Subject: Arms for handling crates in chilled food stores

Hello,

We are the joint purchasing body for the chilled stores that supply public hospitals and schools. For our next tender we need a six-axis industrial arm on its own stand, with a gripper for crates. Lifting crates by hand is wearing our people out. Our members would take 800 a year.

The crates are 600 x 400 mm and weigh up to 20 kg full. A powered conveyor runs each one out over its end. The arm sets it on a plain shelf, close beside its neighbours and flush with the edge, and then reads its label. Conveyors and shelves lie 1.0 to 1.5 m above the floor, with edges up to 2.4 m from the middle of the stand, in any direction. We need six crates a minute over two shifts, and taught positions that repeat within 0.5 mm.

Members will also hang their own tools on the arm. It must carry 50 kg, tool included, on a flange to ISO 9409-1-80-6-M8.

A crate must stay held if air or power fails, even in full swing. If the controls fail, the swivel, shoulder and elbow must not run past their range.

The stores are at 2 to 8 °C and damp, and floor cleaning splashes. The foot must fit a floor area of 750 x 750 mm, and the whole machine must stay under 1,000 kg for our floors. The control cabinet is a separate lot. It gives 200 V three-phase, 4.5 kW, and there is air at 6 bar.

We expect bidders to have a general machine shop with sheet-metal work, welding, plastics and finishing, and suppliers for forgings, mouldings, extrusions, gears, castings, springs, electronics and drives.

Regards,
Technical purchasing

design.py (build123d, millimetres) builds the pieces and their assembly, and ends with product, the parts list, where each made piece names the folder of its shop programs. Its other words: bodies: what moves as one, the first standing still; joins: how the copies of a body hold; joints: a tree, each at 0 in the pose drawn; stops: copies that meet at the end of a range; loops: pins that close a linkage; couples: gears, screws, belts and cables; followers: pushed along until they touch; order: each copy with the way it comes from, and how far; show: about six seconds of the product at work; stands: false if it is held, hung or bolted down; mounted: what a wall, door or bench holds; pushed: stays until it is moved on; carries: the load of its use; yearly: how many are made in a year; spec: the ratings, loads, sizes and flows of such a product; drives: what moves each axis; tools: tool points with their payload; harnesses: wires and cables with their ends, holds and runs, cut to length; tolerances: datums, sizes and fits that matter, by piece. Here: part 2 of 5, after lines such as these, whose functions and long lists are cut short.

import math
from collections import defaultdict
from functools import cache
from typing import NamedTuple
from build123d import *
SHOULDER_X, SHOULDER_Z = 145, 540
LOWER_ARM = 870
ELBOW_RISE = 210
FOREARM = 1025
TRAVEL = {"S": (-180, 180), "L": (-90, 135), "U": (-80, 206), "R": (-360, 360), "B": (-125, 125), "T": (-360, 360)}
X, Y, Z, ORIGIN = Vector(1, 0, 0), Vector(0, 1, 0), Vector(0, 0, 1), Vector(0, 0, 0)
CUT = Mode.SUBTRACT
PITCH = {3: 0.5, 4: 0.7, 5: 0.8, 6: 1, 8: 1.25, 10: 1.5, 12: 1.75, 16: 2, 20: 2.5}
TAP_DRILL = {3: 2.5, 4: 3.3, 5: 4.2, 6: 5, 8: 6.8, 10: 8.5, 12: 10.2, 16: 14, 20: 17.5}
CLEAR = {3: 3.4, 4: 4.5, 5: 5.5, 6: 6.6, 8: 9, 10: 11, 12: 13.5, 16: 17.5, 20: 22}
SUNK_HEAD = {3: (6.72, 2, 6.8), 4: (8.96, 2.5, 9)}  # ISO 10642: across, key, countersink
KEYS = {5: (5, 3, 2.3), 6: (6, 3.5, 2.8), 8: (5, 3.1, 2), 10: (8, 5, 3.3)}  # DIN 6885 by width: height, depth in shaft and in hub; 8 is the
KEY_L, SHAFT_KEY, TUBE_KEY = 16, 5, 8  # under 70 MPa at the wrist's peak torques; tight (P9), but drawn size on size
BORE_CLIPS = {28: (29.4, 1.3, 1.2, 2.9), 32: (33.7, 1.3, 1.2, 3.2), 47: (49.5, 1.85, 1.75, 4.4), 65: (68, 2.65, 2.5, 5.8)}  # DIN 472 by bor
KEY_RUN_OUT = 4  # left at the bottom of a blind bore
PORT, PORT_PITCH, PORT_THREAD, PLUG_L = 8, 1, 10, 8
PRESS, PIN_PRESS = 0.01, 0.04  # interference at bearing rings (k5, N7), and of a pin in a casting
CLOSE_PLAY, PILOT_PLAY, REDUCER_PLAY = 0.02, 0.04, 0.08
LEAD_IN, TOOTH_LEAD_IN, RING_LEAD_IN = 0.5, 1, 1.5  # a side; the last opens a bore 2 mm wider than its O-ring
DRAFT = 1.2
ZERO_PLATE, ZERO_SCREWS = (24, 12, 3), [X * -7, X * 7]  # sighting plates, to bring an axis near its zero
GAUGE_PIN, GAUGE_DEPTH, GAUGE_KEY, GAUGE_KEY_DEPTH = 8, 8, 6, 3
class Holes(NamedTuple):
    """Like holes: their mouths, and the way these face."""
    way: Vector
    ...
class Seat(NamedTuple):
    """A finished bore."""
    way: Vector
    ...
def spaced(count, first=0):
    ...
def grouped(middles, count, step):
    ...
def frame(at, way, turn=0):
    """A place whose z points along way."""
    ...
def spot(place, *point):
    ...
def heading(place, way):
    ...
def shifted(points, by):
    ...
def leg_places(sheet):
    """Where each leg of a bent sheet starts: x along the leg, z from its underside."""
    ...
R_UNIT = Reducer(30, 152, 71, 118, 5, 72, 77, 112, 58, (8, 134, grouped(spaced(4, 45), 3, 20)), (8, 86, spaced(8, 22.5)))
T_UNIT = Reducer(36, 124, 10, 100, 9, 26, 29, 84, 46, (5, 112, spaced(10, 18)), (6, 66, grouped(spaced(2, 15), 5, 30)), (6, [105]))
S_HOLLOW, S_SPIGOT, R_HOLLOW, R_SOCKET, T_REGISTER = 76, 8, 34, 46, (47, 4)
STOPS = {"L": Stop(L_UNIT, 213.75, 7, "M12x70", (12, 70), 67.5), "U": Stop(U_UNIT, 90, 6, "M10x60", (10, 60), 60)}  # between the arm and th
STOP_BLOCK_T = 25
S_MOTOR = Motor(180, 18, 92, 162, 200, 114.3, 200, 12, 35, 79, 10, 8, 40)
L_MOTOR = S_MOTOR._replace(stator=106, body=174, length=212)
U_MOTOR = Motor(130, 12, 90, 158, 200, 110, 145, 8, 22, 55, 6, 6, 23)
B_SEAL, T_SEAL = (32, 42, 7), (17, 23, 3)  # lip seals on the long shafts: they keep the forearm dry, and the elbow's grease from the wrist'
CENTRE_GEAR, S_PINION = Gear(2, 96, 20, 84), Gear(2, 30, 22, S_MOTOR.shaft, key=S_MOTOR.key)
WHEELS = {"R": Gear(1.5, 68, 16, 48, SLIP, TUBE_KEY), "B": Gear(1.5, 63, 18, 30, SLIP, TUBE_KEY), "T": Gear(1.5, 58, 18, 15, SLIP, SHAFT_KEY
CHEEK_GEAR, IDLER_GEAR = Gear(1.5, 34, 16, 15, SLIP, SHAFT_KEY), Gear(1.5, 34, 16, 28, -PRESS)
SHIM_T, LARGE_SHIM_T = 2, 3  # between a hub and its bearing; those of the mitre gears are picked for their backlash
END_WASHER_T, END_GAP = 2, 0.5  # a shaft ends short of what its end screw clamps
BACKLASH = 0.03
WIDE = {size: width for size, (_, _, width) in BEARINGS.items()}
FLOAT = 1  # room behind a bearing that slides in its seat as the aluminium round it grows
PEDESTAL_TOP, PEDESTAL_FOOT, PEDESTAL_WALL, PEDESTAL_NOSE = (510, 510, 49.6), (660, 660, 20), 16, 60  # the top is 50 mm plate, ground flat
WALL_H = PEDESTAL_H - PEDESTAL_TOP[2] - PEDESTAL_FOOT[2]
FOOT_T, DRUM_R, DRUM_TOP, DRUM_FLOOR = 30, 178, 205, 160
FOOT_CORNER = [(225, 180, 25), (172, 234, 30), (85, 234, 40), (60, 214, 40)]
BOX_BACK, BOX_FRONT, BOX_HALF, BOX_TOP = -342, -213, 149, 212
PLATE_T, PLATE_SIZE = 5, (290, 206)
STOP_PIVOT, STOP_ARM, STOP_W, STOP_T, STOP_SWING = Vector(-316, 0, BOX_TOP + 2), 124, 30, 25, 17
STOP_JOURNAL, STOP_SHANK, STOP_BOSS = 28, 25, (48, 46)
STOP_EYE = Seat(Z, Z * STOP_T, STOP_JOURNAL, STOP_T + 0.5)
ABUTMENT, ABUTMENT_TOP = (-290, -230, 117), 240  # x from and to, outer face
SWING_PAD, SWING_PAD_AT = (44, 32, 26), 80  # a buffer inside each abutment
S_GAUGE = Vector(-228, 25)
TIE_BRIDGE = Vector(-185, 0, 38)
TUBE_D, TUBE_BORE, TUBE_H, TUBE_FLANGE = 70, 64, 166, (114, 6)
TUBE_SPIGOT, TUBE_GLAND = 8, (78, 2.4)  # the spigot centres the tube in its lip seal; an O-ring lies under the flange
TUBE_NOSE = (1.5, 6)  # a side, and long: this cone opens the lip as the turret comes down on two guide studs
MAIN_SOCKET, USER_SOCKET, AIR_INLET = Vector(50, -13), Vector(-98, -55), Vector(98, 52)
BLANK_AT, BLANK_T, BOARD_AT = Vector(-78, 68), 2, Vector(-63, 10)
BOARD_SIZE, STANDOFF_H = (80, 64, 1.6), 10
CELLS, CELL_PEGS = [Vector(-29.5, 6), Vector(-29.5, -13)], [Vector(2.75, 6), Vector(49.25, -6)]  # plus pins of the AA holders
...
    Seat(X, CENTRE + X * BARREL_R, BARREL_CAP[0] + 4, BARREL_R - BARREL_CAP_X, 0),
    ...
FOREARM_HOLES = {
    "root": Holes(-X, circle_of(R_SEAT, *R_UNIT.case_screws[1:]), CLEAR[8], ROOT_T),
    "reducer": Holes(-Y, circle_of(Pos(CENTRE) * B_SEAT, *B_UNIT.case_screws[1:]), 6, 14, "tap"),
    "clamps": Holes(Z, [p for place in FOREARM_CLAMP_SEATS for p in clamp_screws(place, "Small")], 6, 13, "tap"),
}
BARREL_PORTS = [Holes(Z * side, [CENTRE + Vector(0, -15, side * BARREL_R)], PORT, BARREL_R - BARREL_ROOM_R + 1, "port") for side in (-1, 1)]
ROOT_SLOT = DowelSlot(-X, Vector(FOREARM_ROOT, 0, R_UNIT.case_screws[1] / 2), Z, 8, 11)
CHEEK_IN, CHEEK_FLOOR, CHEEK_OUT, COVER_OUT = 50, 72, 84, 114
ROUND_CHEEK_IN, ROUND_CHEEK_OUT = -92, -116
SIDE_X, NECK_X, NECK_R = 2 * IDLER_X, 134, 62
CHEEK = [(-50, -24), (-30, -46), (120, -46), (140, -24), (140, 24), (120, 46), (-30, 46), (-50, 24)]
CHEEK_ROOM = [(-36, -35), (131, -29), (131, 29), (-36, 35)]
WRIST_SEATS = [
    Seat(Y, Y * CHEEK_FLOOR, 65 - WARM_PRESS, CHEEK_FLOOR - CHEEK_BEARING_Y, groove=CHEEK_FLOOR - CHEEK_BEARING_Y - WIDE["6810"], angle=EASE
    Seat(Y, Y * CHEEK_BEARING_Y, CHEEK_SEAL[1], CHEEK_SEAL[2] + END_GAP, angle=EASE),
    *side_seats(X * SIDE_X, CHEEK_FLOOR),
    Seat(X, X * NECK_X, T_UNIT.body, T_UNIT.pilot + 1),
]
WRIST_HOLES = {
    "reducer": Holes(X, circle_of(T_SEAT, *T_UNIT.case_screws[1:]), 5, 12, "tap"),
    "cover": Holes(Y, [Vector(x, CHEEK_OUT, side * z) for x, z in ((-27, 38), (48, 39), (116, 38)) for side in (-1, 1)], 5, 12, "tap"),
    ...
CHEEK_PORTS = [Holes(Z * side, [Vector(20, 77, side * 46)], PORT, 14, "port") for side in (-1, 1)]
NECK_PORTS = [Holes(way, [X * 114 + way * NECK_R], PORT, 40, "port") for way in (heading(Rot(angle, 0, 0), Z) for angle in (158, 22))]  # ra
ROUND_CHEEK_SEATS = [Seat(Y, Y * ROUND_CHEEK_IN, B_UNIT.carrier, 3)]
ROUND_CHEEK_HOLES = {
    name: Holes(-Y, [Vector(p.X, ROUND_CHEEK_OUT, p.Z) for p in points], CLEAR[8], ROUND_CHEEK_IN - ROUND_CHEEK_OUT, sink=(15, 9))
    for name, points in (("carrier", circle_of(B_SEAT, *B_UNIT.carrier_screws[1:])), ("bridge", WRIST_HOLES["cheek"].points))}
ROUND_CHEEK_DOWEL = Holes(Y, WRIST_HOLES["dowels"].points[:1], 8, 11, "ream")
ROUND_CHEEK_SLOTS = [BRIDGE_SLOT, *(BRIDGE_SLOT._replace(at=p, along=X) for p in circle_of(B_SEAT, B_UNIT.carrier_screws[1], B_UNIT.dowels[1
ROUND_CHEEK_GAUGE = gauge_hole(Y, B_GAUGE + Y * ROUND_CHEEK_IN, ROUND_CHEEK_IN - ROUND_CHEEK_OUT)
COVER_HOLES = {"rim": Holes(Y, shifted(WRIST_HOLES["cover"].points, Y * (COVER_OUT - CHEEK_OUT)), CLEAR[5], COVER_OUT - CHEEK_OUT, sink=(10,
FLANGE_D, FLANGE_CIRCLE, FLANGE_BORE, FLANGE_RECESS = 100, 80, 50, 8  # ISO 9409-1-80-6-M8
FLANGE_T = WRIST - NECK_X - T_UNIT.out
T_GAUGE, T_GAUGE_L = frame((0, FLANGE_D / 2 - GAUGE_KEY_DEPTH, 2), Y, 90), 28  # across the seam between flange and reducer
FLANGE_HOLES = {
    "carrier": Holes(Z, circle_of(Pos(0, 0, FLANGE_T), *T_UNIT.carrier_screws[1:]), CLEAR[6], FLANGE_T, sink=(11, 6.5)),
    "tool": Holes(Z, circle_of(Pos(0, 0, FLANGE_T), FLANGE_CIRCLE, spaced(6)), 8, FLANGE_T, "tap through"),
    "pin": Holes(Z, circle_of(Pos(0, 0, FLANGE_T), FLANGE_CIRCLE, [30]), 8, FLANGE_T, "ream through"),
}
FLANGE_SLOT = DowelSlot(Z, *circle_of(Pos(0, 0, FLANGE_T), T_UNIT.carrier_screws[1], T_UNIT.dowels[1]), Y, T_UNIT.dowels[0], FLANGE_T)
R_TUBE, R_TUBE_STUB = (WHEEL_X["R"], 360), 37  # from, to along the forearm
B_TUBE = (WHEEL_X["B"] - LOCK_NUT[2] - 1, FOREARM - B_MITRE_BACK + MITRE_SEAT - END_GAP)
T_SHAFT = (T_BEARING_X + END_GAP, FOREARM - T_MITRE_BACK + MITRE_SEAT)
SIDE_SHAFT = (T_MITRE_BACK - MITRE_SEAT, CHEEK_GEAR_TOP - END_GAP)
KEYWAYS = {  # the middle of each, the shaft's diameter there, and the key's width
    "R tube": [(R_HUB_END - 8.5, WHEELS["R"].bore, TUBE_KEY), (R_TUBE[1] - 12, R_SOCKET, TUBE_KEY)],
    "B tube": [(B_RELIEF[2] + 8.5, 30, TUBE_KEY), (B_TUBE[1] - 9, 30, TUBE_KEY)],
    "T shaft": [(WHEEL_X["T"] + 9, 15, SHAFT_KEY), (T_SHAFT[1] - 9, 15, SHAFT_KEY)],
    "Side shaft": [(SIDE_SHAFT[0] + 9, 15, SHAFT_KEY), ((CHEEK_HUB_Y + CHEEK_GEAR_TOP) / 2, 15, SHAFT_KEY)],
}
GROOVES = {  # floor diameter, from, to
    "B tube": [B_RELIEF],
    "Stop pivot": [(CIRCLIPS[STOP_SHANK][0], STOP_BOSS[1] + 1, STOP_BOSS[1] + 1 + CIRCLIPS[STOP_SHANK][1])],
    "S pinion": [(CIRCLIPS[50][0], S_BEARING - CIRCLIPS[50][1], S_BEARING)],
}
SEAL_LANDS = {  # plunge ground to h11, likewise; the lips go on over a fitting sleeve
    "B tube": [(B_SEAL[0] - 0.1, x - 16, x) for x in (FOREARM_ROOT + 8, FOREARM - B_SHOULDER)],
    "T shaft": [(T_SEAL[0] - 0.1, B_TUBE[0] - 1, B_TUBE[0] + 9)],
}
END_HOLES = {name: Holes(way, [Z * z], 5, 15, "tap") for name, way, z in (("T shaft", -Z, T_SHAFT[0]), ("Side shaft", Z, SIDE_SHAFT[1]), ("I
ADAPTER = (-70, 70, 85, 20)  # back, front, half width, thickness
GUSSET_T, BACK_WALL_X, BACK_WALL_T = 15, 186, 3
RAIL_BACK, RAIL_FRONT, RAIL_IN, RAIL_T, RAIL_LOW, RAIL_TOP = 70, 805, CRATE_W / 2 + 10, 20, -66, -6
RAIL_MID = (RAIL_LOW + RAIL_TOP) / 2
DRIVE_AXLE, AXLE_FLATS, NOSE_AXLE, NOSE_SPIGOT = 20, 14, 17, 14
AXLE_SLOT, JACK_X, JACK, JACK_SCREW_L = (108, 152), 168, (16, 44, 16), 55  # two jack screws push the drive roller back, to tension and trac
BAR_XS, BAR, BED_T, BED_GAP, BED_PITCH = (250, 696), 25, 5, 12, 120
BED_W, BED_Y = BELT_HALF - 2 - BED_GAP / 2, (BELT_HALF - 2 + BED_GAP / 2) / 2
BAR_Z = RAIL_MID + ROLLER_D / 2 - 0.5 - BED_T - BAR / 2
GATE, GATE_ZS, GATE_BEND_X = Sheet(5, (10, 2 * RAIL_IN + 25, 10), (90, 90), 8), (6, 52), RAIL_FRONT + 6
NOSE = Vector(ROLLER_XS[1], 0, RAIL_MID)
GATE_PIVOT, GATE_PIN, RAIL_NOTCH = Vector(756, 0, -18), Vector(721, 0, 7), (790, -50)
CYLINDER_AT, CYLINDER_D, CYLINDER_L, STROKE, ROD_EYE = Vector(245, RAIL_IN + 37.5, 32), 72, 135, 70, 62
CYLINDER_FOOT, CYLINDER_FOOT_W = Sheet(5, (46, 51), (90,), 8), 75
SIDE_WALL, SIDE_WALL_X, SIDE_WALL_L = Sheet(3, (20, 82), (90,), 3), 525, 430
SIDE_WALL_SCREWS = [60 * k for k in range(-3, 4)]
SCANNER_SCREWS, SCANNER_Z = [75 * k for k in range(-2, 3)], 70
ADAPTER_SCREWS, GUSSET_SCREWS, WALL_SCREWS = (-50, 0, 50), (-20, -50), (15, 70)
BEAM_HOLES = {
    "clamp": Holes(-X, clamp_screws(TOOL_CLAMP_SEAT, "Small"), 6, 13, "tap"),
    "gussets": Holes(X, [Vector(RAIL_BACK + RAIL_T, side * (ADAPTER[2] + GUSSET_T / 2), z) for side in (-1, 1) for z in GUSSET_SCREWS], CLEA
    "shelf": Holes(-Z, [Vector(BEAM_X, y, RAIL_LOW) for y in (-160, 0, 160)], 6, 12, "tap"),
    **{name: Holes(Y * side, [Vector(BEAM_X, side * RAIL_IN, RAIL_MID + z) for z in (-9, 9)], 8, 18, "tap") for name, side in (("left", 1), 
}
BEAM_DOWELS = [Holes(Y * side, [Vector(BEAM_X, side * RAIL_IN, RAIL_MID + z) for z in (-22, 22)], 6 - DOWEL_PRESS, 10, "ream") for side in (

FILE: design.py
BAR_HOLES = {
    "bed": Holes(Z, [Vector(0, y, BAR / 2) for y in grouped((-BED_Y, BED_Y), 2, BED_PITCH)], 4, 11, "tap"),
    **{name: Holes(Y * side, [Y * (side * RAIL_IN)], 8, 18, "tap") for name, side in (("left", 1), ("right", -1))},
}
JACK_HOLES = {"rail": Holes(Z, [Vector(0, y, JACK[2]) for y in (-14, 14)], CLEAR[6], JACK[2]),
              "jack": Holes(X, [Vector(JACK[0] / 2, 0, JACK[2] / 2)], 6, JACK[0], "tap through")}
RAIL_SEATS = [Seat(Y, Vector(305 + 57 * k, RAIL_T / 2, RAIL_MID - 3), 32, RAIL_T + 0.5) for k in range(7)]
RAIL_HOLES = {
    "frame": Holes(Y, [Vector(x, RAIL_T / 2, z) for x, z in [*((p.X, p.Z) for p in BEAM_HOLES["left"].points), *((x, BAR_Z) for x in BAR_XS)]], CLEAR[8], RAIL_T),
    "dowels": Holes(Y, shifted(BEAM_DOWELS[0].points, Y * (RAIL_T / 2 - RAIL_IN)), 6, RAIL_T, "ream through"),
    "nose": Holes(Y, [NOSE + Y * (RAIL_T / 2)], NOSE_SPIGOT, RAIL_T, "ream through"),
    "set screw": Holes(X, [Vector(RAIL_FRONT, 0, RAIL_MID)], 6, RAIL_FRONT - NOSE.X - NOSE_SPIGOT / 2 + 1, "tap through"),
    "pivot": Holes(Y, [GATE_PIVOT + Y * (RAIL_T / 2)], 8, RAIL_T, "tap through"),
    "jack": Holes(Y, [Vector(JACK_X, RAIL_T / 2, RAIL_MID + p.Y) for p in JACK_HOLES["rail"].points], 6, RAIL_T, "tap through"),
    "foot": Holes(Z, [Vector(CYLINDER_AT.X + x, 0, RAIL_TOP) for x in (26, 50)], 6, 13, "tap"),
    "wall": Holes(Z, [Vector(SIDE_WALL_X + x, 0, RAIL_TOP) for x in SIDE_WALL_SCREWS], 5, 10, "tap"),
}
SHELF_T, VALVE_AT, JUNCTION_AT = 5, Vector(30, -95), Vector(30, 15)
UNIT_SCREWS, UNIT_H = [Vector(-16, -30), Vector(16, 30)], 25
SHELF_HOLES = Holes(Z, [at + p + Z * SHELF_T for at in (VALVE_AT, JUNCTION_AT) for p in UNIT_SCREWS], 5, SHELF_T, "tap through")
VALVE_PORTS = {"P": ((0, 30, -43), Y), "coil": ((-34, 0, -13), -X), "A1": ((30, 9, -42), X), "B1": ((30, -9, -42), X), "A2": ((-4, -48, -13), -Y), "B2": ((12, -48, -13), -Y)}
JUNCTION_PORTS = {"supply": ((-12, 48, -13), Y), "bus": ((8, 48, -13), Y), "valve": ((-34, -20, -13), -X), "gate": ((-34, 14, -13), -X),
                  "roller": ((34, -12, -16), X), "scanner": ((34, 12, -16), X)}
RAIL_Y = RAIL_IN + RAIL_T / 2
ADAPTER_SEATS = [Seat(Z, ORIGIN, FLANGE_BORE, FLANGE_RECESS)]
BED_HOLES = Holes(Z, [Vector(x, side * BED_PITCH / 2, BED_T) for x in BAR_XS for side in (-1, 1)], CLEAR[4], BED_T)
SIDE_WALL_HOLES = Holes(X, [Vector(SIDE_WALL.legs[0] + SIDE_WALL.radius + SIDE_WALL.t, y, SCANNER_Z) for y in SCANNER_SCREWS], CLEAR[3], SIDE_WALL.t)
BACK_WALL_SCREWS = [Vector(side * (ADAPTER[2] + GUSSET_T / 2), z) for side in (-1, 1) for z in WALL_SCREWS]
ROLLER_STUB = RAIL_IN + RAIL_T + JACK[2]  # the motor roller's flats take its torque in the rails' slots; its lead leaves by the hollow left end
CYLINDER_FOOT_X = CYLINDER_AT.X + CYLINDER_FOOT.legs[0] + CYLINDER_FOOT.t + CYLINDER_FOOT.radius
CYLINDER_PORTS = (-18, -30 - STROKE)
SWITCH_PORT = Vector(0, CYLINDER_D / 2 + 7, -44 - STROKE)  # of the switch on the right cylinder that reports the gate shut
ROD_EYE_HOLE = Holes(X, [Vector(6, 0, ROD_EYE)], 8, 12, "tap through")
GATE_OUT = GATE.legs[1] / 2 + GATE.t + GATE.radius
GATE_SEAT = frame((GATE_BEND_X - GATE.legs[0], GATE_OUT, 0), -Y)
GATE_HOLES = [Holes(Z * side, [spot(GATE_SEAT.inverse(), at) + Z * (side * GATE_OUT)], d, GATE.t, kind)
              for at, d, kind in ((GATE_PIN, 8, "tap through"), (GATE_PIVOT, 10.2, "drill")) for side in (-1, 1)]
LINK_START = Vector(CYLINDER_AT.X + ROD_EYE, 0, CYLINDER_AT.Z)
LINK_L = (GATE_PIN - LINK_START).length
SIDE_WALL_OUT = RAIL_IN + RAIL_T - SIDE_WALL.legs[0] - SIDE_WALL.radius
SCANNER, SCANNER_T = [(775, 54), (650, 190), (195, 190), (290, 54)], 50
SCANNER_PORT = Vector(208, SIDE_WALL_OUT + 14, 148)
LIGHT_BAR, LIGHT_BAR_T, LIGHT_BAR_GRIP = [(655, 158), (630, 192), (205, 192), (228, 158)], 8, 3
SCANNER_HOLES = Holes(-Y, [Vector(SIDE_WALL_X + x, SIDE_WALL_OUT, RAIL_TOP + SCANNER_Z) for x in SCANNER_SCREWS], 3, 9, "tap")
LIGHT_BAR_HOLES = Holes(Y, [Vector(x, SIDE_WALL_OUT + SCANNER_T, 174) for x in (250, 610)], 5, 9, "tap")


# ================================================================ features
def outline(plane, corners, r=0):
    """A polygon with rounded corners; a corner's third number is its own radius."""
    with BuildSketch(plane) as sketch:
        Polygon(*[tuple(corner[:2]) for corner in corners], align=None)
        for corner in corners:
            if radius := corner[2] if len(corner) > 2 else r:
                fillet(sketch.vertices().sort_by_distance((*corner[:2], 0))[0], radius)
    return sketch.sketch


def box(u0, u1, v0, v1):
    return [(u0, v0), (u1, v0), (u1, v1), (u0, v1)]


def octagon(across, corner, u=0, v=0):
    a, b = across / 2, across / 2 - corner
    return [(u + p, v + q) for p, q in ((a, -b), (a, b), (b, a), (-b, a), (-a, b), (-a, -b), (-b, -a), (b, -a))]


def across(axis, at):
    """The sketch plane across an axis: (y, z) across x, (x, z) across y, (x, y) across z."""
    return Plane.YZ.offset(at) if axis == X else Plane.XZ.offset(-at) if axis == Y else Plane.XY.offset(at)


def prism(axis, corners, start, end, r=0, edge=0, taper=0, mode=Mode.ADD, place=Location()):
    """Extrudes an outline along an axis; edge rounds its far rim."""
    way = axis * math.copysign(1, end - start)
    with BuildPart() as feature:
        face = outline(across(axis, start), corners, r).face()
        extrude(face if face.normal_at().dot(way) > 0 else -face, abs(end - start), taper=taper)
        if edge:
            fillet(feature.faces().sort_by(Axis(ORIGIN, way))[-1].edges(), edge)
    add(place * feature.part, mode=mode)


def turned(profile, place=Location(), mode=Mode.ADD):
    """Revolves a profile of (radius, z) about the place's z."""
    revolve(place * outline(Plane.XZ, profile), Axis(place.position, heading(place, Z)), mode=mode)


def rod(d, start, end, place=Location(), mode=Mode.ADD):
    with Locations(place * Pos(0, 0, (start + end) / 2)):
        Cylinder(d / 2, abs(end - start), mode=mode)


def sleeve(d, bore, start, end, edge=LEAD_IN):
    """The profile of a ring or pin with its edges chamfered."""
    a, b = d / 2, bore / 2
    inside = [(b + edge, end), (b, end - edge), (b, start + edge), (b + edge, start)] if bore else [(0, end), (0, start)]
    return [(a - edge, start), (a, start + edge), (a, end - edge), (a - edge, end), *inside]


def hexagon(flats, start, end, place=Location(), mode=Mode.ADD):
    with BuildSketch(Plane(place).offset(start)) as sketch:
        RegularPolygon(flats / 2, 6, major_radius=False)
    extrude(sketch.sketch, end - start, mode=mode)


def screw_heads(d, points, way):
    """A bought unit's own screws."""
    head = cap_screw(d, 1)
    with Locations(*[Plane(point, z_dir=way) for point in points]):
        add(head)


def pierce(points, d, way=Z, reach=60):
    """Plain holes right through a thin piece."""
    with Locations(*[frame(point, way) for point in points]):
        Cylinder(d / 2, reach, mode=CUT)


def drill(*groups):
    down = (Align.CENTER, Align.CENTER, Align.MAX)
    for holes in groups:
        with Locations(*[frame(point, holes.way) for point in holes.points]):
            Cylinder(holes.d / 2, PORT_THREAD if holes.kind == "port" else holes.depth, align=down, mode=CUT)
            if holes.kind == "port":
                Cylinder((holes.d - PORT_PITCH) / 2, holes.depth, align=down, mode=CUT)
            if holes.kind == "tap":
                Cylinder(TAP_DRILL[holes.d] / 2, holes.depth + 2 * PITCH[holes.d], align=down, mode=CUT)
            if holes.kind == "ream":
                core = round(holes.d - 0.3, 1)
                Cylinder(core / 2, holes.depth + 0.5, align=down, mode=CUT)
                with Locations(-Z * (holes.depth + 0.5)):  # the drill's point
                    Cone(0, core / 2, 0.3 * core, align=down, mode=CUT)
            if holes.sink:
                Cylinder(holes.sink[0] / 2, holes.sink[1], align=down, mode=CUT)


def dowel_slot(slot):
    with BuildSketch(Plane(slot.floor, x_dir=slot.along, z_dir=slot.way)) as sketch:
        SlotOverall(slot.length, slot.d)
    extrude(sketch.sketch, slot.depth, mode=CUT)


def countersink(holes, size):
    r = SUNK_HEAD[size][2] / 2
    drill(holes)
    for point in holes.points:
        turned([(0, 0), (r, 0), (0, -r)], frame(point, holes.way), CUT)


def bore(*seats):
    for seat in seats:
        r, lead = seat.d / 2, seat.lead_in
        throat = [(r, -lead / math.tan(math.radians(seat.angle)))] if lead else []
        turned([(0, 0), (0, -seat.depth), (r, -seat.depth), *throat, (r + lead, 0)], frame(seat.at, seat.way), CUT)
        if seat.groove:
            floor, width, *_ = BORE_CLIPS[round(seat.d)]
            rod(floor, -seat.groove, width - seat.groove, frame(seat.at, seat.way), CUT)


def gauge_slot(floor, length):
    with BuildSketch(Plane(floor)) as slot:
        SlotOverall(length, GAUGE_KEY)
    extrude(slot.sketch, 3 * GAUGE_KEY_DEPTH, mode=CUT)


def blend(part, r):
    """Fillets the seam that the last feature left."""
    fillet(part.edges(Select.NEW), r)


def machined(casting, seats, holes, ports=(), slots=()):
    with BuildPart() as piece:
        add(casting)
        bore(*seats)
        drill(*holes.values(), *ports)
        for slot in slots:
            dowel_slot(slot)
    return piece.part


def bent(sheet, y0, y1, start=Location()):
    """A strip from y0 to y1, bent up at each of its bends."""
    for k, (place, leg) in enumerate(zip([start * place for place in leg_places(sheet)], sheet.legs)):
        prism(Z, box(0, leg, y0, y1), 0, sheet.t, place=place)
        if k < len(sheet.angles):
            hinge = Axis(spot(place, leg, 0, sheet.t + sheet.radius), heading(place, -Y))
            revolve(place * outline(across(X, leg), box(y0, y1, 0, sheet.t)), hinge, sheet.angles[k])


def flank(module, teeth, radius, backlash=BACKLASH):
    """Half the angle of a 20 degree involute tooth at a radius."""
    pitch, pressure = module * teeth / 2, math.radians(20)
    here = math.acos(min(1, pitch * math.cos(pressure) / radius))
    return (math.pi / 2 - backlash) / teeth + math.tan(pressure) - pressure - math.tan(here) + here


def tip_d(gear):
    return gear.module * (gear.teeth + 2)


def tooth_gaps(gear, start=0):
    pitch = gear.module * gear.teeth / 2
    root, top = pitch - 1.25 * gear.module, pitch + 1.2 * gear.module
    low = max(root, pitch * math.cos(math.radians(20)))

    def point(side, radius):
        angle = side * (math.pi / gear.teeth - flank(gear.module, gear.teeth, radius))
        return radius * math.cos(angle), radius * math.sin(angle)

    with BuildSketch(mode=Mode.PRIVATE) as gap:
        with BuildLine():
            for side in (-1, 1):
                ThreePointArc(*(point(side, r) for r in (low, pitch, top)))
                if low > root:
                    Line(point(side, root), point(side, low))
            for r in (root, top):
                Line(point(-1, r), point(1, r))
        make_face()
    with BuildSketch(Plane.XY.offset(start)) as gaps, PolarLocations(0, gear.teeth, 180 / gear.teeth):
        add(gap.sketch)
    extrude(gaps.sketch, gear.width, mode=CUT)


def hub_keyway(d, start, end, width):
    prism(Z, box(0, d / 2 + KEYS[width][2], -width / 2, width / 2), start, end, mode=CUT)


def fitted_key(d, start, end, width):
    """The key that a bought shaft comes with."""
    height, sunk, _ = KEYS[width]
    prism(Z, box(d / 2 - sunk, d / 2 - sunk + height, -width / 2, width / 2), start, end)


def shaft_keyways(shaft):
    for middle, d, width in KEYWAYS.get(shaft, ()):
        with BuildSketch(across(X, d / 2 - KEYS[width][1])) as slot:
            with Locations((0, middle)):
                SlotOverall(KEY_L, width, rotation=90)
        extrude(slot.sketch, width, mode=CUT)


def shaft_grooves(shaft):
    for floor, start, end in (*GROOVES.get(shaft, ()), *SEAL_LANDS.get(shaft, ())):
        turned(box(floor / 2, floor, start, end), mode=CUT)


# ================================================================ castings
@cache
def base_skin():
    half = FOOT_CORNER + [(-x, y, r) for x, y, r in reversed(FOOT_CORNER)]
    (back, front, outer), swing = ABUTMENT, math.radians(STOP_SWING)
    cheek = [(x, (STOP_W / 2 + SWING_PAD[1]) / math.cos(swing) + (x - STOP_PIVOT.X) * math.tan(swing)) for x in (back, front)]
    with BuildPart() as rib:
        prism(Z, box(-60, 0, -14, 14), 0, 172, r=11, edge=5, taper=DRAFT, place=Pos(211, 0, 12) * Rot(0, -5, 0))
        split(bisect_by=Plane.XY.offset(20))
    with BuildPart() as skin:
        turned([(0, 20), (DRUM_R, 20), (DRUM_R - 5, DRUM_TOP), (0, DRUM_TOP)])
        with Locations(Rot(0, 0, -51), Rot(0, 0, 51)):
            add(rib.part)
        blend(skin, 6)
        prism(Z, box(BOX_FRONT - 20, -60, -138, 138), 20, 178, r=10, edge=8, taper=DRAFT)
        blend(skin, 10)
        prism(Z, half + [(x, -y, r) for x, y, r in reversed(half)], 0, FOOT_T, edge=4, taper=DRAFT)
        prism(Z, box(BOX_BACK - 20, BOX_FRONT, -BOX_HALF, BOX_HALF), 0, BOX_TOP, r=12, edge=4, taper=1)
        prism(X, box(-200, 200, -10, 300), BOX_BACK, BOX_BACK - 40, mode=CUT)
        for side in (-1, 1):  # abutments of the swing stop
            prism(Z, [(x, side * y) for x, y in (*cheek, (front, outer), (back, outer))][::side], BOX_TOP - 4, ABUTMENT_TOP, r=5, edge=3, taper=DRAFT)
            blend(skin, 4)
        prism(Z, box(BOX_BACK + 8, back - 10, -134, -78), BOX_TOP - 4, BOX_TOP + 7, r=5, edge=3, taper=DRAFT)  # low pad on the box
        blend(skin, 3)
        rod(46, -6, 0, Pos(STOP_PIVOT))
    return skin.part


@cache
def base_room():
    with BuildPart() as room:
        turned([(0, 0), (132, 0), (132, FOOT_T - 6), (155, FOOT_T + 10, 8), (152, DRUM_FLOOR - 22, 14), (0, DRUM_FLOOR - 22)])
        prism(X, box(-112, 112, 14, 136), -60, BOX_FRONT - 20, r=14)
        prism(X, box(-132, 132, 14, BOX_TOP - 14), BOX_BACK + 20, BOX_FRONT - 16, r=14, edge=8)
        prism(X, box(-128, 128, 21, BOX_TOP - 20), BOX_BACK + 22, BOX_BACK, r=16)
        rod(STOP_BOSS[0], -STOP_BOSS[1], 0, Pos(STOP_PIVOT), CUT)
        prism(Y, [(-26, -30), (-26, 0), (26, 0), (26, -30), (14, -30), (14, -10), (-14, -10), (-14, -30)], -8, 8, r=3, mode=CUT, place=Pos(TIE_BRIDGE))
        turned([(0, 100), (50, 100), (50, DRUM_FLOOR - 22), (TUBE_BORE / 2, DRUM_FLOOR - 22, 10), (TUBE_BORE / 2, DRUM_FLOOR), (0, DRUM_FLOOR)])
        turned([(0, DRUM_FLOOR), (58, DRUM_FLOOR), (60, DRUM_FLOOR - 3), (138, DRUM_FLOOR - 3, 6), (139, DRUM_TOP), (0, DRUM_TOP)])
    return room.part


def hollowed(skin, room):
    with BuildPart() as casting:
        add(skin)
        add(room, mode=CUT)
    return casting.part


def make_base():
    return machined(hollowed(base_skin(), base_room()), BASE_SEATS, BASE_HOLES)


def web_foot():
    """The thick part of the turret's web, with the strip of the deck that it is blended into."""
    with BuildPart() as foot:
        prism(Y, [(53, 280), (212, 280), (212, 299), (240, DECK), (306, 420), (200, 420), (200, 490), (53, 490)], WEB_RIGHT, WEB_LEFT)
        fillet(foot.edges().filter_by(Axis.Z).group_by(Axis.X)[0], WEB_ROOT_R)
        turned([*SKIRT, (168, DECK, 8), (0, DECK)])
        fillet(foot.edges(Select.NEW).sort_by(Axis.X)[:-1], WEB_ROOT_R)
        prism(Y, box(0, 2 * SKIRT_R, SKIRT_TOP - 6, SHOULDER_Z), WEB_RIGHT - WEB_ROOT_R - 3, WEB_LEFT + WEB_ROOT_R + 3, mode=Mode.INTERSECT)
    return foot.part

@cache
def turret_skin():
    ring = frame(SHOULDER, Y)
    web = [(SHOULDER_X, 320), (246, 320), (316, 428, 30), (316, SHOULDER_Z - 15), (SHOULDER_X, SHOULDER_Z)]
    with BuildPart() as skin:
        turned([*SKIRT, (170, DECK - 3, 8), (162, DECK - 3), (160, DECK), (0, DECK)])
        prism(Z, box(-SKIRT_R, SKIRT_R, SKIRT_FLAT - 6, SKIRT_R + 1), SKIRT_LOW, DECK, mode=CUT)
        prism(Z, [(-195, -85), (-266, -30, 12), (-266, 30, 12), (-195, 85)], TAIL_LOW, TAIL_TOP, edge=4)  # tail
        prism(Z, [(-186, -104), (-256, -46, 10), (-256, 46, 10), (-186, 104)], TAIL_LOW, TAIL_LOW + 13, edge=3)  # ledge along its flanks
        prism(Z, box(196, 300, -13, 13), 270, 244, r=8, edge=4)  # tongue
        blend(skin, 3)
        prism(Z, S_DOG + [(x, -y) for x, y in reversed(S_DOG)], SKIRT_LOW + 2, S_DOG_LOW, r=4, edge=2)  # dog that meets the swing stop
        prism(Z, [(-104, 90), (-104, SKIRT_FLAT - 6), (156, SKIRT_FLAT - 6), (156, 90)], SKIRT_LOW + 2, DECK - 5, r=10, edge=6)
        prism(Y, box(BLOCK_XS[0] + 22, BLOCK_XS[1] - 22, SKIRT_TOP, DECK + 10), SKIRT_FLAT, SKIRT_FLAT - 13, r=6, edge=3, mode=CUT)  # sunk panel
        for x in BLOCK_XS:
            prism(Y, box(x - 19, x + 19, BLOCK_Z - 34, BLOCK_Z + 34), SKIRT_FLAT - 26, SKIRT_FLAT, r=5)
        # column of the S motor
        with BuildSketch(Plane(COLUMN + Z * (SKIRT_TOP - 6))) as column:
            Circle(66)
            for angle, tip in ((45, 92), (100, 80), (140, 90)):  # ribs
                add(Rot(0, 0, angle) * outline(Plane.XY, box(40, tip, -8, 8), 5))
            fillet([corner for corner in column.vertices() if abs(Vector(corner).length - 66) < 0.01 and corner.Y > 1], 8)
        extrude(amount=COLUMN_TOP - SKIRT_TOP - 4)
        prism(Z, octagon(S_MOTOR.square + 2, 17, COLUMN.X, COLUMN.Y), COLUMN_TOP, COLUMN_TOP - COLUMN_FLANGE, r=8, edge=5)
        blend(skin, 8)
        rod(26, -30, 0, frame(TURRET_HOLES["grease"].points[0], Y))
        blend(skin, 5)
        # shoulder ring on its web
        turned([(0, RING_RIGHT), (RING_R, RING_RIGHT), (RING_R, RING_LEFT, 4), (0, RING_LEFT)], ring)
        prism(Y, web, WEB_RIGHT, RING_LEFT - 4)
        prism(Y, [(196, 280), (218, 280), (250, 318, 20), (322, 426, 30), (322, 485), (304, 485), (304, 432, 20), (234, 328, 12)], RING_RIGHT + 2, 40, edge=4)
        prism(Y, CROSS_RIB, 0, 34, r=5, edge=4)
        blend(skin, 8)
        prism(Z, octagon(L_MOTOR.square + 6, 12), L_MOTOR_Y, 0, r=10, place=L_MOTOR_SEAT)
        blend(skin, 2.5)
        add(web_foot())
        for x0, x1, low in ((118, 152, 160), (172, 210, 151)):  # lugs for the zero mark
            prism(Y, box(x0, x1, SHOULDER_Z + low, SHOULDER_Z + 200), RING_RIGHT + 3, RING_LEFT + 4, r=7, edge=3)
            blend(skin, 2.5)
        prism(Y, box(SHOULDER_X - 12, SHOULDER_X + 12, SHOULDER_Z + 80, SHOULDER_Z + 166), RING_LEFT - 2, RING_LEFT + 10, r=5, edge=4)  # rib
    return skin.part


@cache
def turret_room():
    with BuildPart() as room:
        turned([(0, SKIRT_LOW), (101, SKIRT_LOW), (101, GEAR_ROOM_TOP, 4), (40, GEAR_ROOM_TOP), (40, DECK), (0, DECK)])
        turned([(0, 275), (40, 275, 4), (42, 324), (37.5, 330), (37.5, 348), (48, 362), (50, COLUMN_TOP), (0, COLUMN_TOP)], Pos(COLUMN))
        turned([(142, SKIRT_LOW), (144, SKIRT_LOW + 10, 4), (188, SKIRT_LOW + 10, 4), (190, SKIRT_LOW)])
        for start, stop in DECK_POCKETS:
            revolve(Rot(0, 0, start) * outline(Plane.XZ, [(143, 260), (146, 298, 8), (166, 298, 8), (186, 260)]), Axis.Z, stop - start)
        turned([(0, RING_RIGHT), (138, RING_RIGHT), (138, -2, 4), (52, -2), (52, L_MOTOR_Y), (0, L_MOTOR_Y)], frame(SHOULDER, Y))
    return room.part


def make_turret():
    return machined(hollowed(turret_skin(), turret_room()), [*TURRET_SEATS, S_BEARING_SEAT], TURRET_HOLES)


def arm_section(z, wall=0):
    """The lower arm's rounded section at a height, drafted both ways from its parting."""
    low, high = next(pair for pair in zip(ARM_ROWS, ARM_ROWS[1:]) if z <= pair[1][0])
    half, inner, outer = (a + (b - a) * (z - low[0]) / (high[0] - low[0]) for a, b in zip(low[1:], high[1:]))
    side = [(half - wall - 3, outer + wall, 30 - wall), (half - wall, ARM_PARTING, 0), (half - wall - 4, inner - wall, 30 - wall)]
    return outline(across(Z, z), side + [(-x, y, r) for x, y, r in reversed(side)])


@cache
def lower_arm_skin():
    with BuildPart() as skin:
        loft([arm_section(z) for z in range(ARM_ROWS[0][0], ARM_ROWS[-1][0] + 1, 50)])
        for z, (r, inner, outer, recess) in ((0, SHOULDER_HUB), (LOWER_ARM, ELBOW_HUB)):
            hub, floor = frame(Z * z, Y), inner - HUB_SEAT - HUB_FLOOR
            turned([(0, inner), (r - 3, inner), (r, ARM_PARTING), (r - 2, outer, 8), (0, outer)], hub)
            turned([(0, inner), (HUB_RECESS_D / 2, inner), (HUB_RECESS_D / 2 - 2, inner - HUB_RECESS, 3), (0, inner - HUB_RECESS)], hub, CUT)
            turned([(0, floor), (recess - 3, floor, 2.5), (recess + 3, outer - 30), (0, outer - 30)], hub, CUT)
        for side, z in ARM_LUGS:  # lugs for the user's equipment
            for way, r in ((-1, 8), (1, 5)):
                prism(Y, box(side * 97 - 29, side * 97 + 29, z - 21, z + 21), ARM_PARTING, ARM_PARTING + way * 42, r=5, edge=3, taper=DRAFT)
                blend(skin, r)
            prism(X, box(-260, -150, z - 24, z + 24), side * LUG_TIP, side * (LUG_TIP + 12), mode=CUT)
        prism(Y, box(8, 88, 186, 248), -125, -96, r=6, taper=DRAFT)  # pads for the zero marks
        blend(skin, 8)
        prism(Y, box(12, 38, 190, 244), -100, -78, r=5, edge=3, taper=DRAFT)
        blend(skin, 2.5)
        prism(Y, box(-46, 42, 655, 765), -165, -134, r=6, taper=DRAFT)
        blend(skin, 8)
        prism(Y, box(-42, 9, 674, 738), -140, -126, r=5, edge=3, taper=DRAFT)
        for axis, (r, inner, *_) in (("L", SHOULDER_HUB), ("U", ELBOW_HUB)):  # stop dogs on their webs
            place, tip = DOG_SEATS[axis], DOG_TIP[axis]
            long, wide = (size / 2 + (tip - ARM_PARTING) * math.tan(math.radians(DRAFT)) for size in DOG)
            prism(Y, box(DOG_R[axis] - long, DOG_R[axis] + long, -wide, wide), ARM_PARTING, tip, r=7, edge=2, taper=DRAFT, place=place)
            for y in (inner - 12, ARM_PARTING - 10):
                prism(Y, box(r - 14, DOG_R[axis] + long + 2, -wide - 2, wide + 2), ARM_PARTING, y, r=8, edge=1.5, taper=DRAFT, place=place)
        for z in ARM_CLAMPS:
            prism(Y, box(-34, 34, z - 16, z + 16), -245, ARM_CLAMP_Y, r=8, taper=DRAFT)
    return skin.part


@cache
def lower_arm_room():
    with BuildPart() as room:
        loft([arm_section(z, ARM_WALL) for z in range(90, 841, 50)])
        for z, (*_, recess) in ((0, SHOULDER_HUB), (LOWER_ARM, ELBOW_HUB)):
            rod(2 * (recess + ARM_WALL + 2), -300, 0, frame(Z * z, Y), CUT)
        for z in WINDOW_ZS:
            rod(WINDOW_D, ARM_PARTING + 10, -100, frame(Z * z, Y))
    return room.part


def make_lower_arm():
    return machined(hollowed(lower_arm_skin(), lower_arm_room()), ARM_SEATS, ARM_HOLES)


def neck_sections(rows):
    return [outline(across(Z, z), box(*sides), r) for z, *sides, r in rows]


def elbow_neck():
    """It carries the gearbox, and with it the forearm, on the U reducer's ring."""
    with BuildPart() as neck:
        loft(neck_sections(NECK_ROWS), ruled=True)
        prism(Y, [(0, -100), (78, -100), (78, 34, 40), (118, 78), (118, 100), (0, 100)], 70, NECK_LAND_Y, r=10, edge=8, mode=CUT)  # room for the U motor
        prism(Y, [(40, -60), (95, -60), (140, 0), (140, 80), (60, 80, 40), (20, 60)], U_RING_LEFT - 4, NECK_LAND_Y, r=8, edge=5)  # land up to the motor's pad
        prism(Y, [(10, 50), (10, NECK_WEB_TOP), (126, NECK_WEB_TOP, 28), (126, 166), (165, 166), (165, 50)], U_RING_RIGHT + 4, U_RING_LEFT - 1)  # web to the ring's top
    return neck.part


@cache
def elbow_housing_skin():
    with BuildPart() as skin:
        prism(X, GEARBOX, GEARBOX_X, 208, edge=12, place=Pos(ROLL))
        turned([(0, 190), (96, 190), (96, 208), (NOSE_R + 3, 236, 40), (NOSE_R, 306), (NOSE_R + 2, 308), (NOSE_R + 2, NOSE_X), (0, NOSE_X)], frame(ROLL, X))
        turned([(0, U_RING_RIGHT), (U_RING_R, U_RING_RIGHT), (U_RING_R, U_RING_LEFT, 5), (0, U_RING_LEFT)], frame(ORIGIN, Y))
        prism(Z, octagon(U_MOTOR.square + 8, 12), 24, 0, r=10, place=U_MOTOR_SEAT)
        blend(skin, 8)
        prism(Y, [(-44, -112), (-50, -150), (-30, -152), (-18, -136), (26, -134), (36, -146), (56, -138), (50, -108)],
              U_RING_RIGHT + 3, U_RING_LEFT + 8, r=4, edge=2)  # horns for the zero mark
        blend(skin, 2.5)
        turned([(0, U_RING_LEFT - 2), (101, U_RING_LEFT - 2), (98, U_RING_LEFT + 5, 3), (0, U_RING_LEFT + 5)], frame(ORIGIN, Y))
        for x in (-40, 48):  # the horns' ribs
            prism(Y, box(x - 3.5, x + 3.5, -136, -78), U_RING_LEFT - 3, U_RING_LEFT + 12, r=3, edge=2)
        prism(Y, box(124, 192, ELBOW_RISE - 22, ELBOW_RISE + 44), 100, BRACKET_Y, r=8)
        blend(skin, 5)
        prism(Z, box(-16, 16, -32, 32), -12, 0, r=6, place=ELBOW_CLAMP_SEAT)
        blend(skin, 2.5)
        prism(Y, box(224, 288, ELBOW_RISE - 30, ELBOW_RISE + 2), -60, GUIDE_Y, r=8)
        blend(skin, 8)
        prism(Y, box(232, 262, ELBOW_RISE + 30, ELBOW_RISE + 78), 20, 78, r=6, edge=3)  # equipment boss
        prism(Y, box(286, 318, ELBOW_RISE - 14, ELBOW_RISE + 14), 60, 84, r=4, edge=2)  # zero mark
        blend(skin, 5)
        add(elbow_neck())
    return skin.part


@cache
def elbow_housing_room():
    with BuildPart() as room:
        prism(X, GEAR_ROOM, GEARBOX_X, GEARBOX_WALL_X, edge=4, place=Pos(ROLL))
        loft(neck_sections(NECK_CORE), ruled=True)
        turned([(0, 190), (34, 190), (34, R_HUB_END + 2), (29, R_HUB_END + 2), (29, R_SHOULDER_X), (70, R_SHOULDER_X, 8), (64, 296, 8), (34, 296), (34, NOSE_X), (0, NOSE_X)],
               frame(ROLL, X))
        turned([(0, U_RING_RIGHT), (100, U_RING_RIGHT), (100, -52, 3), (50, -52), (50, U_MOTOR_Y), (0, U_MOTOR_Y)], frame(ORIGIN, Y))
    return room.part


def make_elbow_housing():
    with BuildPart() as housing:
        add(machined(hollowed(elbow_housing_skin(), elbow_housing_room()), ELBOW_SEATS, ELBOW_HOLES))
        gauge_slot(Pos(ROLL) * R_GAUGE, R_GAUGE_L)
    return housing.part


@cache
def motor_plate_casting():
    with BuildPart() as plate:
        prism(X, GEARBOX, GEARBOX_X, MOTOR_PLATE_X, taper=DRAFT, place=Pos(ROLL))
        turned([(0, GEARBOX_X), (35, GEARBOX_X), (34.7, PLATE_BOSS_X), (0, PLATE_BOSS_X)], frame(ROLL, X))
        for place in WRIST_MOTOR_SEATS.values():
            turned([(0, 0), (26.5, 0), (25.5, GEARBOX_X - MOTOR_PLATE_X), (0, GEARBOX_X - MOTOR_PLATE_X)], place, CUT)
    return plate.part


def make_motor_plate():
    return machined(motor_plate_casting(), MOTOR_PLATE_SEATS, MOTOR_PLATE_HOLES, [END_SCREW_ROOM], [MOTOR_PLATE_SLOT])


@cache
def forearm_skin():
    front, rim = FOREARM_ROOT + ROOT_T, ROOT_RIM
    with BuildPart() as skin:
        turned([(0, FOREARM_ROOT), (rim, FOREARM_ROOT), (rim, front, 2), (TUBE_ROOT_R, front, 3), (TUBE_ROOT_R, 570), (TUBE_ROOT_R - 2, 800, 500),
                (TUBE_END_R, 925, 200), (45, FOREARM - 25), (0, FOREARM - 25)], frame(ORIGIN, X, 45))
        turned([(0, BARREL_RIGHT), (BARREL_R - 1, BARREL_RIGHT), (BARREL_R, 0, 150), (BARREL_R - 1, BARREL_LEFT, 6), (0, BARREL_LEFT)], frame(CENTRE, Y))
        blend(skin, 8)
        for angle in spaced(4):  # ribs that run out into the tube
            loft([Rot(angle, 0, 0) * outline(across(X, x), [(40, -w - 3), (top, -w, 5), (top, w, 5), (40, w + 3)])
                  for x, top, w in ((front - 4, rim - 1, 7.5), (545, TUBE_ROOT_R - 3, 6.5))])
            blend(skin, 2.5)
        for x in FOREARM_PADS:
            prism(Z, [(x - 14, -25), (x + 14, -25), (x + 15, 0, 0), (x + 14, 25), (x - 14, 25), (x - 15, 0, 0)], 40, FOREARM_PAD_Z, r=6)
            blend(skin, 8)
    return skin.part


@cache
def forearm_room():
    with BuildPart() as room:
        turned([(0, FOREARM_ROOT), (TUBE_ROOT_R - FOREARM_WALL, FOREARM_ROOT), (TUBE_ROOT_R - 2 - FOREARM_WALL, 800),
                (TUBE_END_R - FOREARM_WALL - 1, FOREARM - B_SHOULDER - 14, 10), (19, FOREARM - B_SHOULDER - 14), (19, FOREARM + BARREL_R), (0, FOREARM + BARREL_R)],
               frame(ORIGIN, X, 45))
        turned([(0, BARREL_RIGHT), (BARREL_ROOM_R, BARREL_RIGHT), (BARREL_ROOM_R, 39, 3), (24, 39), (22, 37), (0, 37)], frame(CENTRE, Y))
        turned([(0, -42), (39.5, -42), (39.5, -15), (37.6, -15), (37.6, -2), (0, -2)], frame(CENTRE, X, 45))
    return room.part


def make_forearm():
    first, _, last, *_ = R_UNIT.case_screws[2]
    with BuildPart() as arm:
        add(hollowed(forearm_skin(), forearm_room()))
        turned(sleeve(TRUNNION_D, 0, BARREL_LEFT - 2, TRUNNION_END, 0.3), frame(CENTRE, Y))
        bore(*FOREARM_SEATS)
        drill(*FOREARM_HOLES.values(), *BARREL_PORTS)
        dowel_slot(ROOT_SLOT)
        with BuildSketch(across(X, FOREARM_ROOT + ROOT_T - ROOT_WASHER[2])), PolarLocations(0, 4):
            SlotArc(Edge.make_circle(LAND_PATH, start_angle=first, end_angle=last), LAND_CUTTER[0])
        extrude(amount=LAND_CUTTER[1], mode=CUT)
    return arm.part


@cache
def wrist_body_skin():
    with BuildPart() as skin:
        prism(Y, [(50, -44), (112, -44, 16), (112, 44, 16), (50, 44)], CHEEK_IN + 4, ROUND_CHEEK_IN)  # bridge
        turned([(0, 84), (42, 84), (NECK_R, 106, 12), (NECK_R, NECK_X), (0, NECK_X)], frame(ORIGIN, X))
        blend(skin, 8)
        rod(2 * BARREL_R + 12, ROUND_CHEEK_IN, CHEEK_IN + 4, frame(ORIGIN, Y), CUT)
        for side in (-1, 1):  # scoops clear the forearm's raw tube by 4 at the ends of the bend
            rod(2 * TUBE_END_R + 9, 0, 200, Rot(0, side * (180 - TRAVEL["B"][1]), 0) * frame(ORIGIN, X), CUT)
        prism(Y, CHEEK, CHEEK_IN, CHEEK_OUT, r=14)
        rod(T_UNIT.d + 2, NECK_X, NECK_X + 20, frame(ORIGIN, X), CUT)
    return skin.part


@cache
def wrist_body_room():
    with BuildPart() as room:
        prism(Y, CHEEK_ROOM, CHEEK_OUT, CHEEK_FLOOR, r=28)
        rod(58, CHEEK_IN, CHEEK_FLOOR, frame(ORIGIN, Y))
        prism(Y, [(SIDE_X - 23, -23, 22), (NECK_X, -23), (NECK_X, 23), (SIDE_X - 23, 23, 22)], 35, -38)
    return room.part


def make_wrist_body():
    return machined(hollowed(wrist_body_skin(), wrist_body_room()), WRIST_SEATS, WRIST_HOLES, CHEEK_PORTS + NECK_PORTS)


@cache
def round_cheek_casting():
    with BuildPart() as cheek:
        prism(Y, [(-64, -77, 62), (112, -43, 18), (112, 43, 18), (-64, 77, 62)], ROUND_CHEEK_IN, ROUND_CHEEK_OUT, edge=4, taper=2)
    return cheek.part


def make_round_cheek():
    return machined(round_cheek_casting(), ROUND_CHEEK_SEATS, ROUND_CHEEK_HOLES, [ROUND_CHEEK_DOWEL, ROUND_CHEEK_GAUGE], ROUND_CHEEK_SLOTS)


@cache
def gear_cover_skin():
    with BuildPart() as skin:
        loft([outline(across(Y, y), [(45 + (x - 45) * long, z * wide) for x, z in CHEEK], 14 * wide)
              for y, long, wide in ((CHEEK_OUT, 1, 1), (CHEEK_OUT + 14, 0.99, 0.98), (COVER_OUT, 0.88, 0.6))], ruled=True)
    return skin.part


@cache
def gear_cover_room():
    with BuildPart() as room:
        loft([outline(across(Y, y), [(47 + (x - 47) * long, z * wide) for x, z in CHEEK_ROOM], 28 * wide)
              for y, long, wide in ((CHEEK_OUT, 1, 1), (CHEEK_GEAR_TOP + 2, 0.995, 0.98), (COVER_OUT - 7, 0.94, 0.8))], ruled=True)
        fillet(room.faces().sort_by(Axis.Y)[-1].edges(), 4)
    return room.part


def make_gear_cover():
    return machined(hollowed(gear_cover_skin(), gear_cover_room()), [], COVER_HOLES)


# ================================================================ plates and brackets
def plate(length, width, t, r=3):
    prism(Z, box(-length / 2, length / 2, -width / 2, width / 2), 0, t, r=r)


def make_pedestal_top():
    with BuildPart() as piece:
        plate(*PEDESTAL_TOP)
        drill(*PEDESTAL_HOLES)
        pierce([ORIGIN], 120, reach=120)  # vent
    return piece.part


def make_pedestal_side():
    with BuildPart() as piece:
        plate(PEDESTAL_TOP[0] - PEDESTAL_NOSE, WALL_H, PEDESTAL_WALL, 0)
    return piece.part


def make_pedestal_end():
    with BuildPart() as piece:
        plate(PEDESTAL_TOP[1] - 2 * PEDESTAL_WALL, WALL_H, PEDESTAL_WALL, 0)
    return piece.part


def make_pedestal_foot():
    with BuildPart() as piece:
        plate(*PEDESTAL_FOOT, 30)
        pierce([ORIGIN], 340)
        pierce([Vector(295 * i, 295 * j) for i in (-1, 0, 1) for j in (-1, 0, 1) if i or j], CLEAR[20])
    return piece.part


def make_connector_plate():
    with BuildPart() as piece:
        plate(*PLATE_SIZE, PLATE_T)
        prism(Z, box(-42, 42, -24, 24), 0, PLATE_T, r=4, mode=CUT, place=Pos(MAIN_SOCKET))
        pierce([USER_SOCKET, BLANK_AT], 26)
        pierce([AIR_INLET], 16.2)
        pierce(PANEL_SCREWS, CLEAR[6])
        drill(*PANEL_HOLES.values())
    return piece.part


def make_blanking_plate():
    with BuildPart() as piece:
        plate(48, 42, BLANK_T)
        pierce(BLANK_SCREWS, CLEAR[4])
    return piece.part


def make_battery_board():
    with BuildPart() as piece:
        plate(*BOARD_SIZE, 0)
        pierce([Vector(p.X, -p.Y) for p in BOARD_SCREWS], 3.2)
        pierce([cell + peg for cell in CELLS for peg in CELL_PEGS], 2.65)
    return piece.part


def make_swing_stop():
    with BuildPart() as piece:
        rod(46, 0, STOP_T)
        prism(Z, box(0, STOP_ARM, -STOP_W / 2, STOP_W / 2), 0, STOP_T)
        fillet([edge for edge in piece.edges().filter_by(Axis.Z) if 0 < edge.center().X < STOP_ARM / 2], 12)
        rod(STOP_W, 0, STOP_T, Pos(STOP_ARM, 0))
        bore(STOP_EYE)
    return piece.part


def stop_block(axis):
    stop, tip, back = STOPS[axis], DOG_R[axis] + STOP_PAD[0] / 2 + 3, DOG[1] / 2 + STOP_PAD[2]
    unit, half = stop.unit, 180 / len(stop.unit.case_screws[2]) * (stop.screws - 1) + 6
    root, corner = (spot(Rot(0, 0, DOG_REACH[axis]), u, -back) for u in (math.sqrt((unit.body / 2) ** 2 - back ** 2), tip))
    lug = [(root.X, -root.Y), (corner.X, -corner.Y, 2), (corner.length, 0, 40), (corner.X, corner.Y, 2), (root.X, root.Y)]
    with BuildPart() as piece:
        revolve(Rot(0, 0, -half) * outline(Plane.XZ, box(unit.body / 2, unit.d / 2, 0, STOP_BLOCK_T)), Axis.Z, 2 * half)
        prism(Z, lug, 0, STOP_BLOCK_T)
        rod(unit.body + 1, 0, STOP_BLOCK_T, mode=CUT)
        fillet([edge for edge in piece.edges().filter_by(Axis.Z) if edge.is_interior], 6)
        drill(STOP_BLOCK_HOLES[axis], STOP_BLOCK_DOWELS[axis])
    return piece.part


def make_l_stop_block():
    return stop_block("L")


def make_u_stop_block():
    return stop_block("U")


def make_zero_plate():
    with BuildPart() as piece:
        plate(*ZERO_PLATE, 1)
        pierce(ZERO_SCREWS, CLEAR[4])
    return piece.part


def make_skirt_block():
    with BuildPart() as piece:
        plate(*BLOCK_SIZE)
        pierce([Y * (k * BLOCK_PITCH / 2) for k in (-1, 1)], CLEAR[10])
    return piece.part


def make_cable_tray():
    with BuildPart() as piece:
        prism(Z, [(-132, 24), (-132, -62), (-60, -130), (10, -132), (10, -230), (40, -270), (40, -352), (-190, -352), (-268, -230), (-292, -50), (-240, 42), (-160, 42)],
              0, TRAY_T, r=14)
        pierce(shifted(TURRET_HOLES["tray"].points, -Z * DECK), CLEAR[8])
        pierce([S_GAUGE], 2 * GAUGE_PIN)
        drill(TRAY_HOLES)
    return piece.part


def make_clamp_stand():
    with BuildPart() as piece:
        bent(STAND, -STAND_W / 2, STAND_W / 2)
        drill(STAND_HOLES)
    return piece.part

def make_cable_guard():
    with BuildPart() as piece:
        bent(GUARD, 0, GUARD_H)
        for holes in GUARD_HOLES:
            pierce(holes.points, holes.d, holes.way, 10)
    return piece.part


def make_elbow_bracket():
    with BuildPart() as piece:
        bent(BRACKET, -18, 322)
        prism(Z, box(62, 92, 300, 364), 0, BRACKET.t, r=5)
        prism(Z, [(0, 150), (20, 70), (56, -18), (0, -18)], 0, BRACKET.t, mode=CUT)
        prism(Z, [(0, 258), (62, 272), (62, 322), (0, 322)], 0, BRACKET.t, mode=CUT)
        prism(Z, box(-16, 175, -11, 11), 0, BRACKET.t, r=4, place=Pos(BRACKET_FINGER))  # carries the tool's lines
        prism(X, box(75, 168, 15, 90), 90, 120, r=8, mode=CUT)
        pierce([spot(BRACKET_SEAT.inverse(), p) for p in ELBOW_HOLES["bracket"].points], CLEAR[8])
        pierce([spot(BRACKET_SEAT.inverse(), p) for p in ELBOW_HOLES["grease"].points], 20)
        pierce([SPARE_BULKHEAD, AIR_BULKHEAD, DATA_BULKHEAD], 16.2, X)
        pierce([tie + Y * side for tie in BRACKET_TIES for side in (-8, 8)], 7)
        pierce([CABLE_BULKHEAD], 25.2, X)
    return piece.part


def make_cable_guide():
    with BuildPart() as piece:
        bent(GUIDE, -GUIDE_W / 2, GUIDE_W / 2)
        pierce([spot(GUIDE_SEAT.inverse(), p) for p in ELBOW_HOLES["guide"].points], CLEAR[8])
        drill(GUIDE_HOLES)
    return piece.part


# ================================================================ turned pieces and gears
def lathe_piece(name):
    with BuildPart() as piece:
        turned(stepped(*STEPS[name]))
        shaft_keyways(name)
        shaft_grooves(name)
        if name in END_HOLES:
            drill(END_HOLES[name])
    return piece.part


def stepped(outside, inside=(), edge=LEAD_IN):
    """The profile of a shaft from its steps (diameter, from, to), with its ends and the mouths of its bore chamfered."""
    def line(steps, lead):
        points = [(d / 2, z) for d, *ends in steps for z in ends]
        (r0, z0), (r1, z1) = points[0], points[-1]
        return [(r0 + lead, z0), (r0, z0 + abs(lead)), *points[1:-1], (r1, z1 - abs(lead)), (r1 + lead, z1)]

    hole = line(inside, LEAD_IN) if inside else [(0, outside[0][1]), (0, outside[-1][2])]
    return [*line(outside, -edge), *reversed(hole)]


def in_line(start, *steps):
    """Steps that follow each other, each given by its diameter and its end."""
    return [(d, low, high) for low, (d, high) in zip([start, *(z for _, z in steps)], steps)]


STEPS = {  # outside and inside
    "Cable tube": (in_line(-TUBE_SPIGOT, (TUBE_D - PILOT_PLAY, 0), TUBE_FLANGE, (TUBE_D, TUBE_H)), [(TUBE_BORE, -TUBE_SPIGOT, TUBE_H)]),
    "Stop pivot": (in_line(-STOP_T - 3.2, (44, -STOP_T - 0.2), (STOP_JOURNAL - 0.1, 0), (STOP_SHANK + PRESS, STOP_BOSS[1] + 5)), []),
    "R tube": (in_line(R_TUBE[0], (WHEELS["R"].bore + PRESS, R_HUB_END), (50 + PRESS, R_SHOULDER_X), (54, R_TUBE[1] - R_TUBE_STUB), (R_SOCKET - PILOT_PLAY, R_TUBE[1])),
               in_line(R_TUBE[0], (42, R_TUBE[0] + WIDE["6806"] + FLOAT), (R_HOLLOW, R_TUBE[1]))),
    "B tube": (in_line(B_TUBE[0], (30 + PRESS, R_TUBE[0] + WIDE["6806"]), (32, FOREARM - B_SHOULDER), (30 + PRESS, B_TUBE[1])),
               in_line(B_TUBE[0], (T_SEAL[1], B_TUBE[0] + T_SEAL[2] + END_GAP), (20, B_TUBE[1]))),
    "T shaft": (in_line(T_SHAFT[0], (15 + PRESS, WHEEL_X["T"] + WHEELS["T"].width), (17, FOREARM - MITRE_SHOULDER), (15 + PRESS, T_SHAFT[1])), []),
    "Side shaft": (in_line(SIDE_SHAFT[0], (15 + PRESS, MITRE_SHOULDER), (18, SIDE_BEARING_Y), (15 + PRESS, SIDE_SHAFT[1])), []),
    "Idler pin": (in_line(CHEEK_IN + 1, (12 + PIN_PRESS, CHEEK_FLOOR), (18, CHEEK_GEAR_Y), (15 + PRESS, SIDE_SHAFT[1])), []),
    "Centring ring": ([(FLANGE_BORE - PILOT_PLAY, -FLANGE_RECESS, FLANGE_RECESS - 0.2)], [(36, -FLANGE_RECESS, FLANGE_RECESS - 0.2)]),
    "Tool flange": (in_line(-T_REGISTER[1], (T_REGISTER[0] - CLOSE_PLAY, 0), (FLANGE_D, FLANGE_T)),
                    in_line(-T_REGISTER[1], (36, FLANGE_T - FLANGE_RECESS), (FLANGE_BORE, FLANGE_T))),
}
GEARS = {  # teeth from z = 0, and the hub: diameter, from, to
    "Centre gear": (CENTRE_GEAR, []),
    "R wheel": (WHEELS["R"], [(62, WHEELS["R"].width, R_HUB_END - WHEEL_X["R"])]),
    "B wheel": (WHEELS["B"], []),
    "T wheel": (WHEELS["T"], []),
    "Cheek gear": (CHEEK_GEAR, [(26, CHEEK_HUB_Y - CHEEK_GEAR_Y, 0)]),
    "Idler gear": (IDLER_GEAR, []),
}


def make_cable_tube():
    r, (lead, length) = TUBE_D / 2, TUBE_NOSE
    with BuildPart() as piece:
        add(lathe_piece("Cable tube"))
        turned([(r - lead, TUBE_H), (r, TUBE_H - length), (r, TUBE_H)], mode=CUT)
        drill(TUBE_HOLES)
    return piece.part


def make_stop_pivot():
    return lathe_piece("Stop pivot")


def make_r_tube():
    return lathe_piece("R tube")


def make_b_tube():
    return lathe_piece("B tube")


def make_t_shaft():
    return lathe_piece("T shaft")


def make_side_shaft():
    return lathe_piece("Side shaft")


def make_idler_pin():
    return lathe_piece("Idler pin")


def make_centring_ring():
    return lathe_piece("Centring ring")


def make_tool_flange():
    with BuildPart() as piece:
        add(lathe_piece("Tool flange"))
        drill(*FLANGE_HOLES.values())
        dowel_slot(FLANGE_SLOT)
        gauge_slot(T_GAUGE, T_GAUGE_L)
    return piece.part


def blank_steps(name):
    gear, hub = GEARS[name]
    outside, hole = sorted([(tip_d(gear), 0, gear.width), *hub], key=lambda step: step[1]), gear.bore + gear.play
    if gear is IDLER_GEAR:  # a rib stands between its two bearings
        return outside, in_line(0, (hole, WIDE["6902"]), (25, WIDE["6902"] + SHIM_T), (hole, gear.width))
    return outside, [(hole, outside[0][1], outside[-1][2])]


def wheel(name):
    gear, (outside, inside) = GEARS[name][0], blank_steps(name)
    with BuildPart() as piece:
        turned(stepped(outside, inside, TOOTH_LEAD_IN))
        tooth_gaps(gear)
        if gear.key:
            hub_keyway(gear.bore, *inside[0][1:], gear.key)
    return piece.part


def pinion(axis):
    """A sleeve for the motor's keyed shaft, with its teeth at the far end and, if it is long, a journal beyond them; z counts from the motor's flange."""
    gear, motor, hub, sink = PINIONS[axis]
    start, teeth = hub[0][1], hub[-1][2]
    end, nose = teeth + gear.width, PINION_NOSES.get(axis, [])
    with BuildPart() as piece:
        turned(stepped([*hub, (tip_d(gear), teeth, end), *nose], edge=TOOTH_LEAD_IN))
        tooth_gaps(gear, teeth)
        shaft_grooves(axis + " pinion")
        bore(Seat(-Z, Z * start, gear.bore, motor.reach - start))
        hub_keyway(gear.bore, start, motor.reach - KEY_RUN_OUT, gear.key)
        drill(Holes(Z, [Z * end], CLEAR[motor.end_screw], end - motor.reach, sink=sink))
        if nose:
            rod(sink[0], end, JOURNAL[1], mode=CUT)
    return piece.part


def make_centre_gear():
    return machined(wheel("Centre gear"), [], {"hub": CENTRE_GEAR_HOLES})


def make_s_pinion():
    return pinion("S")


def make_r_pinion():
    return pinion("R")


def make_b_pinion():
    return pinion("B")


def make_t_pinion():
    return pinion("T")
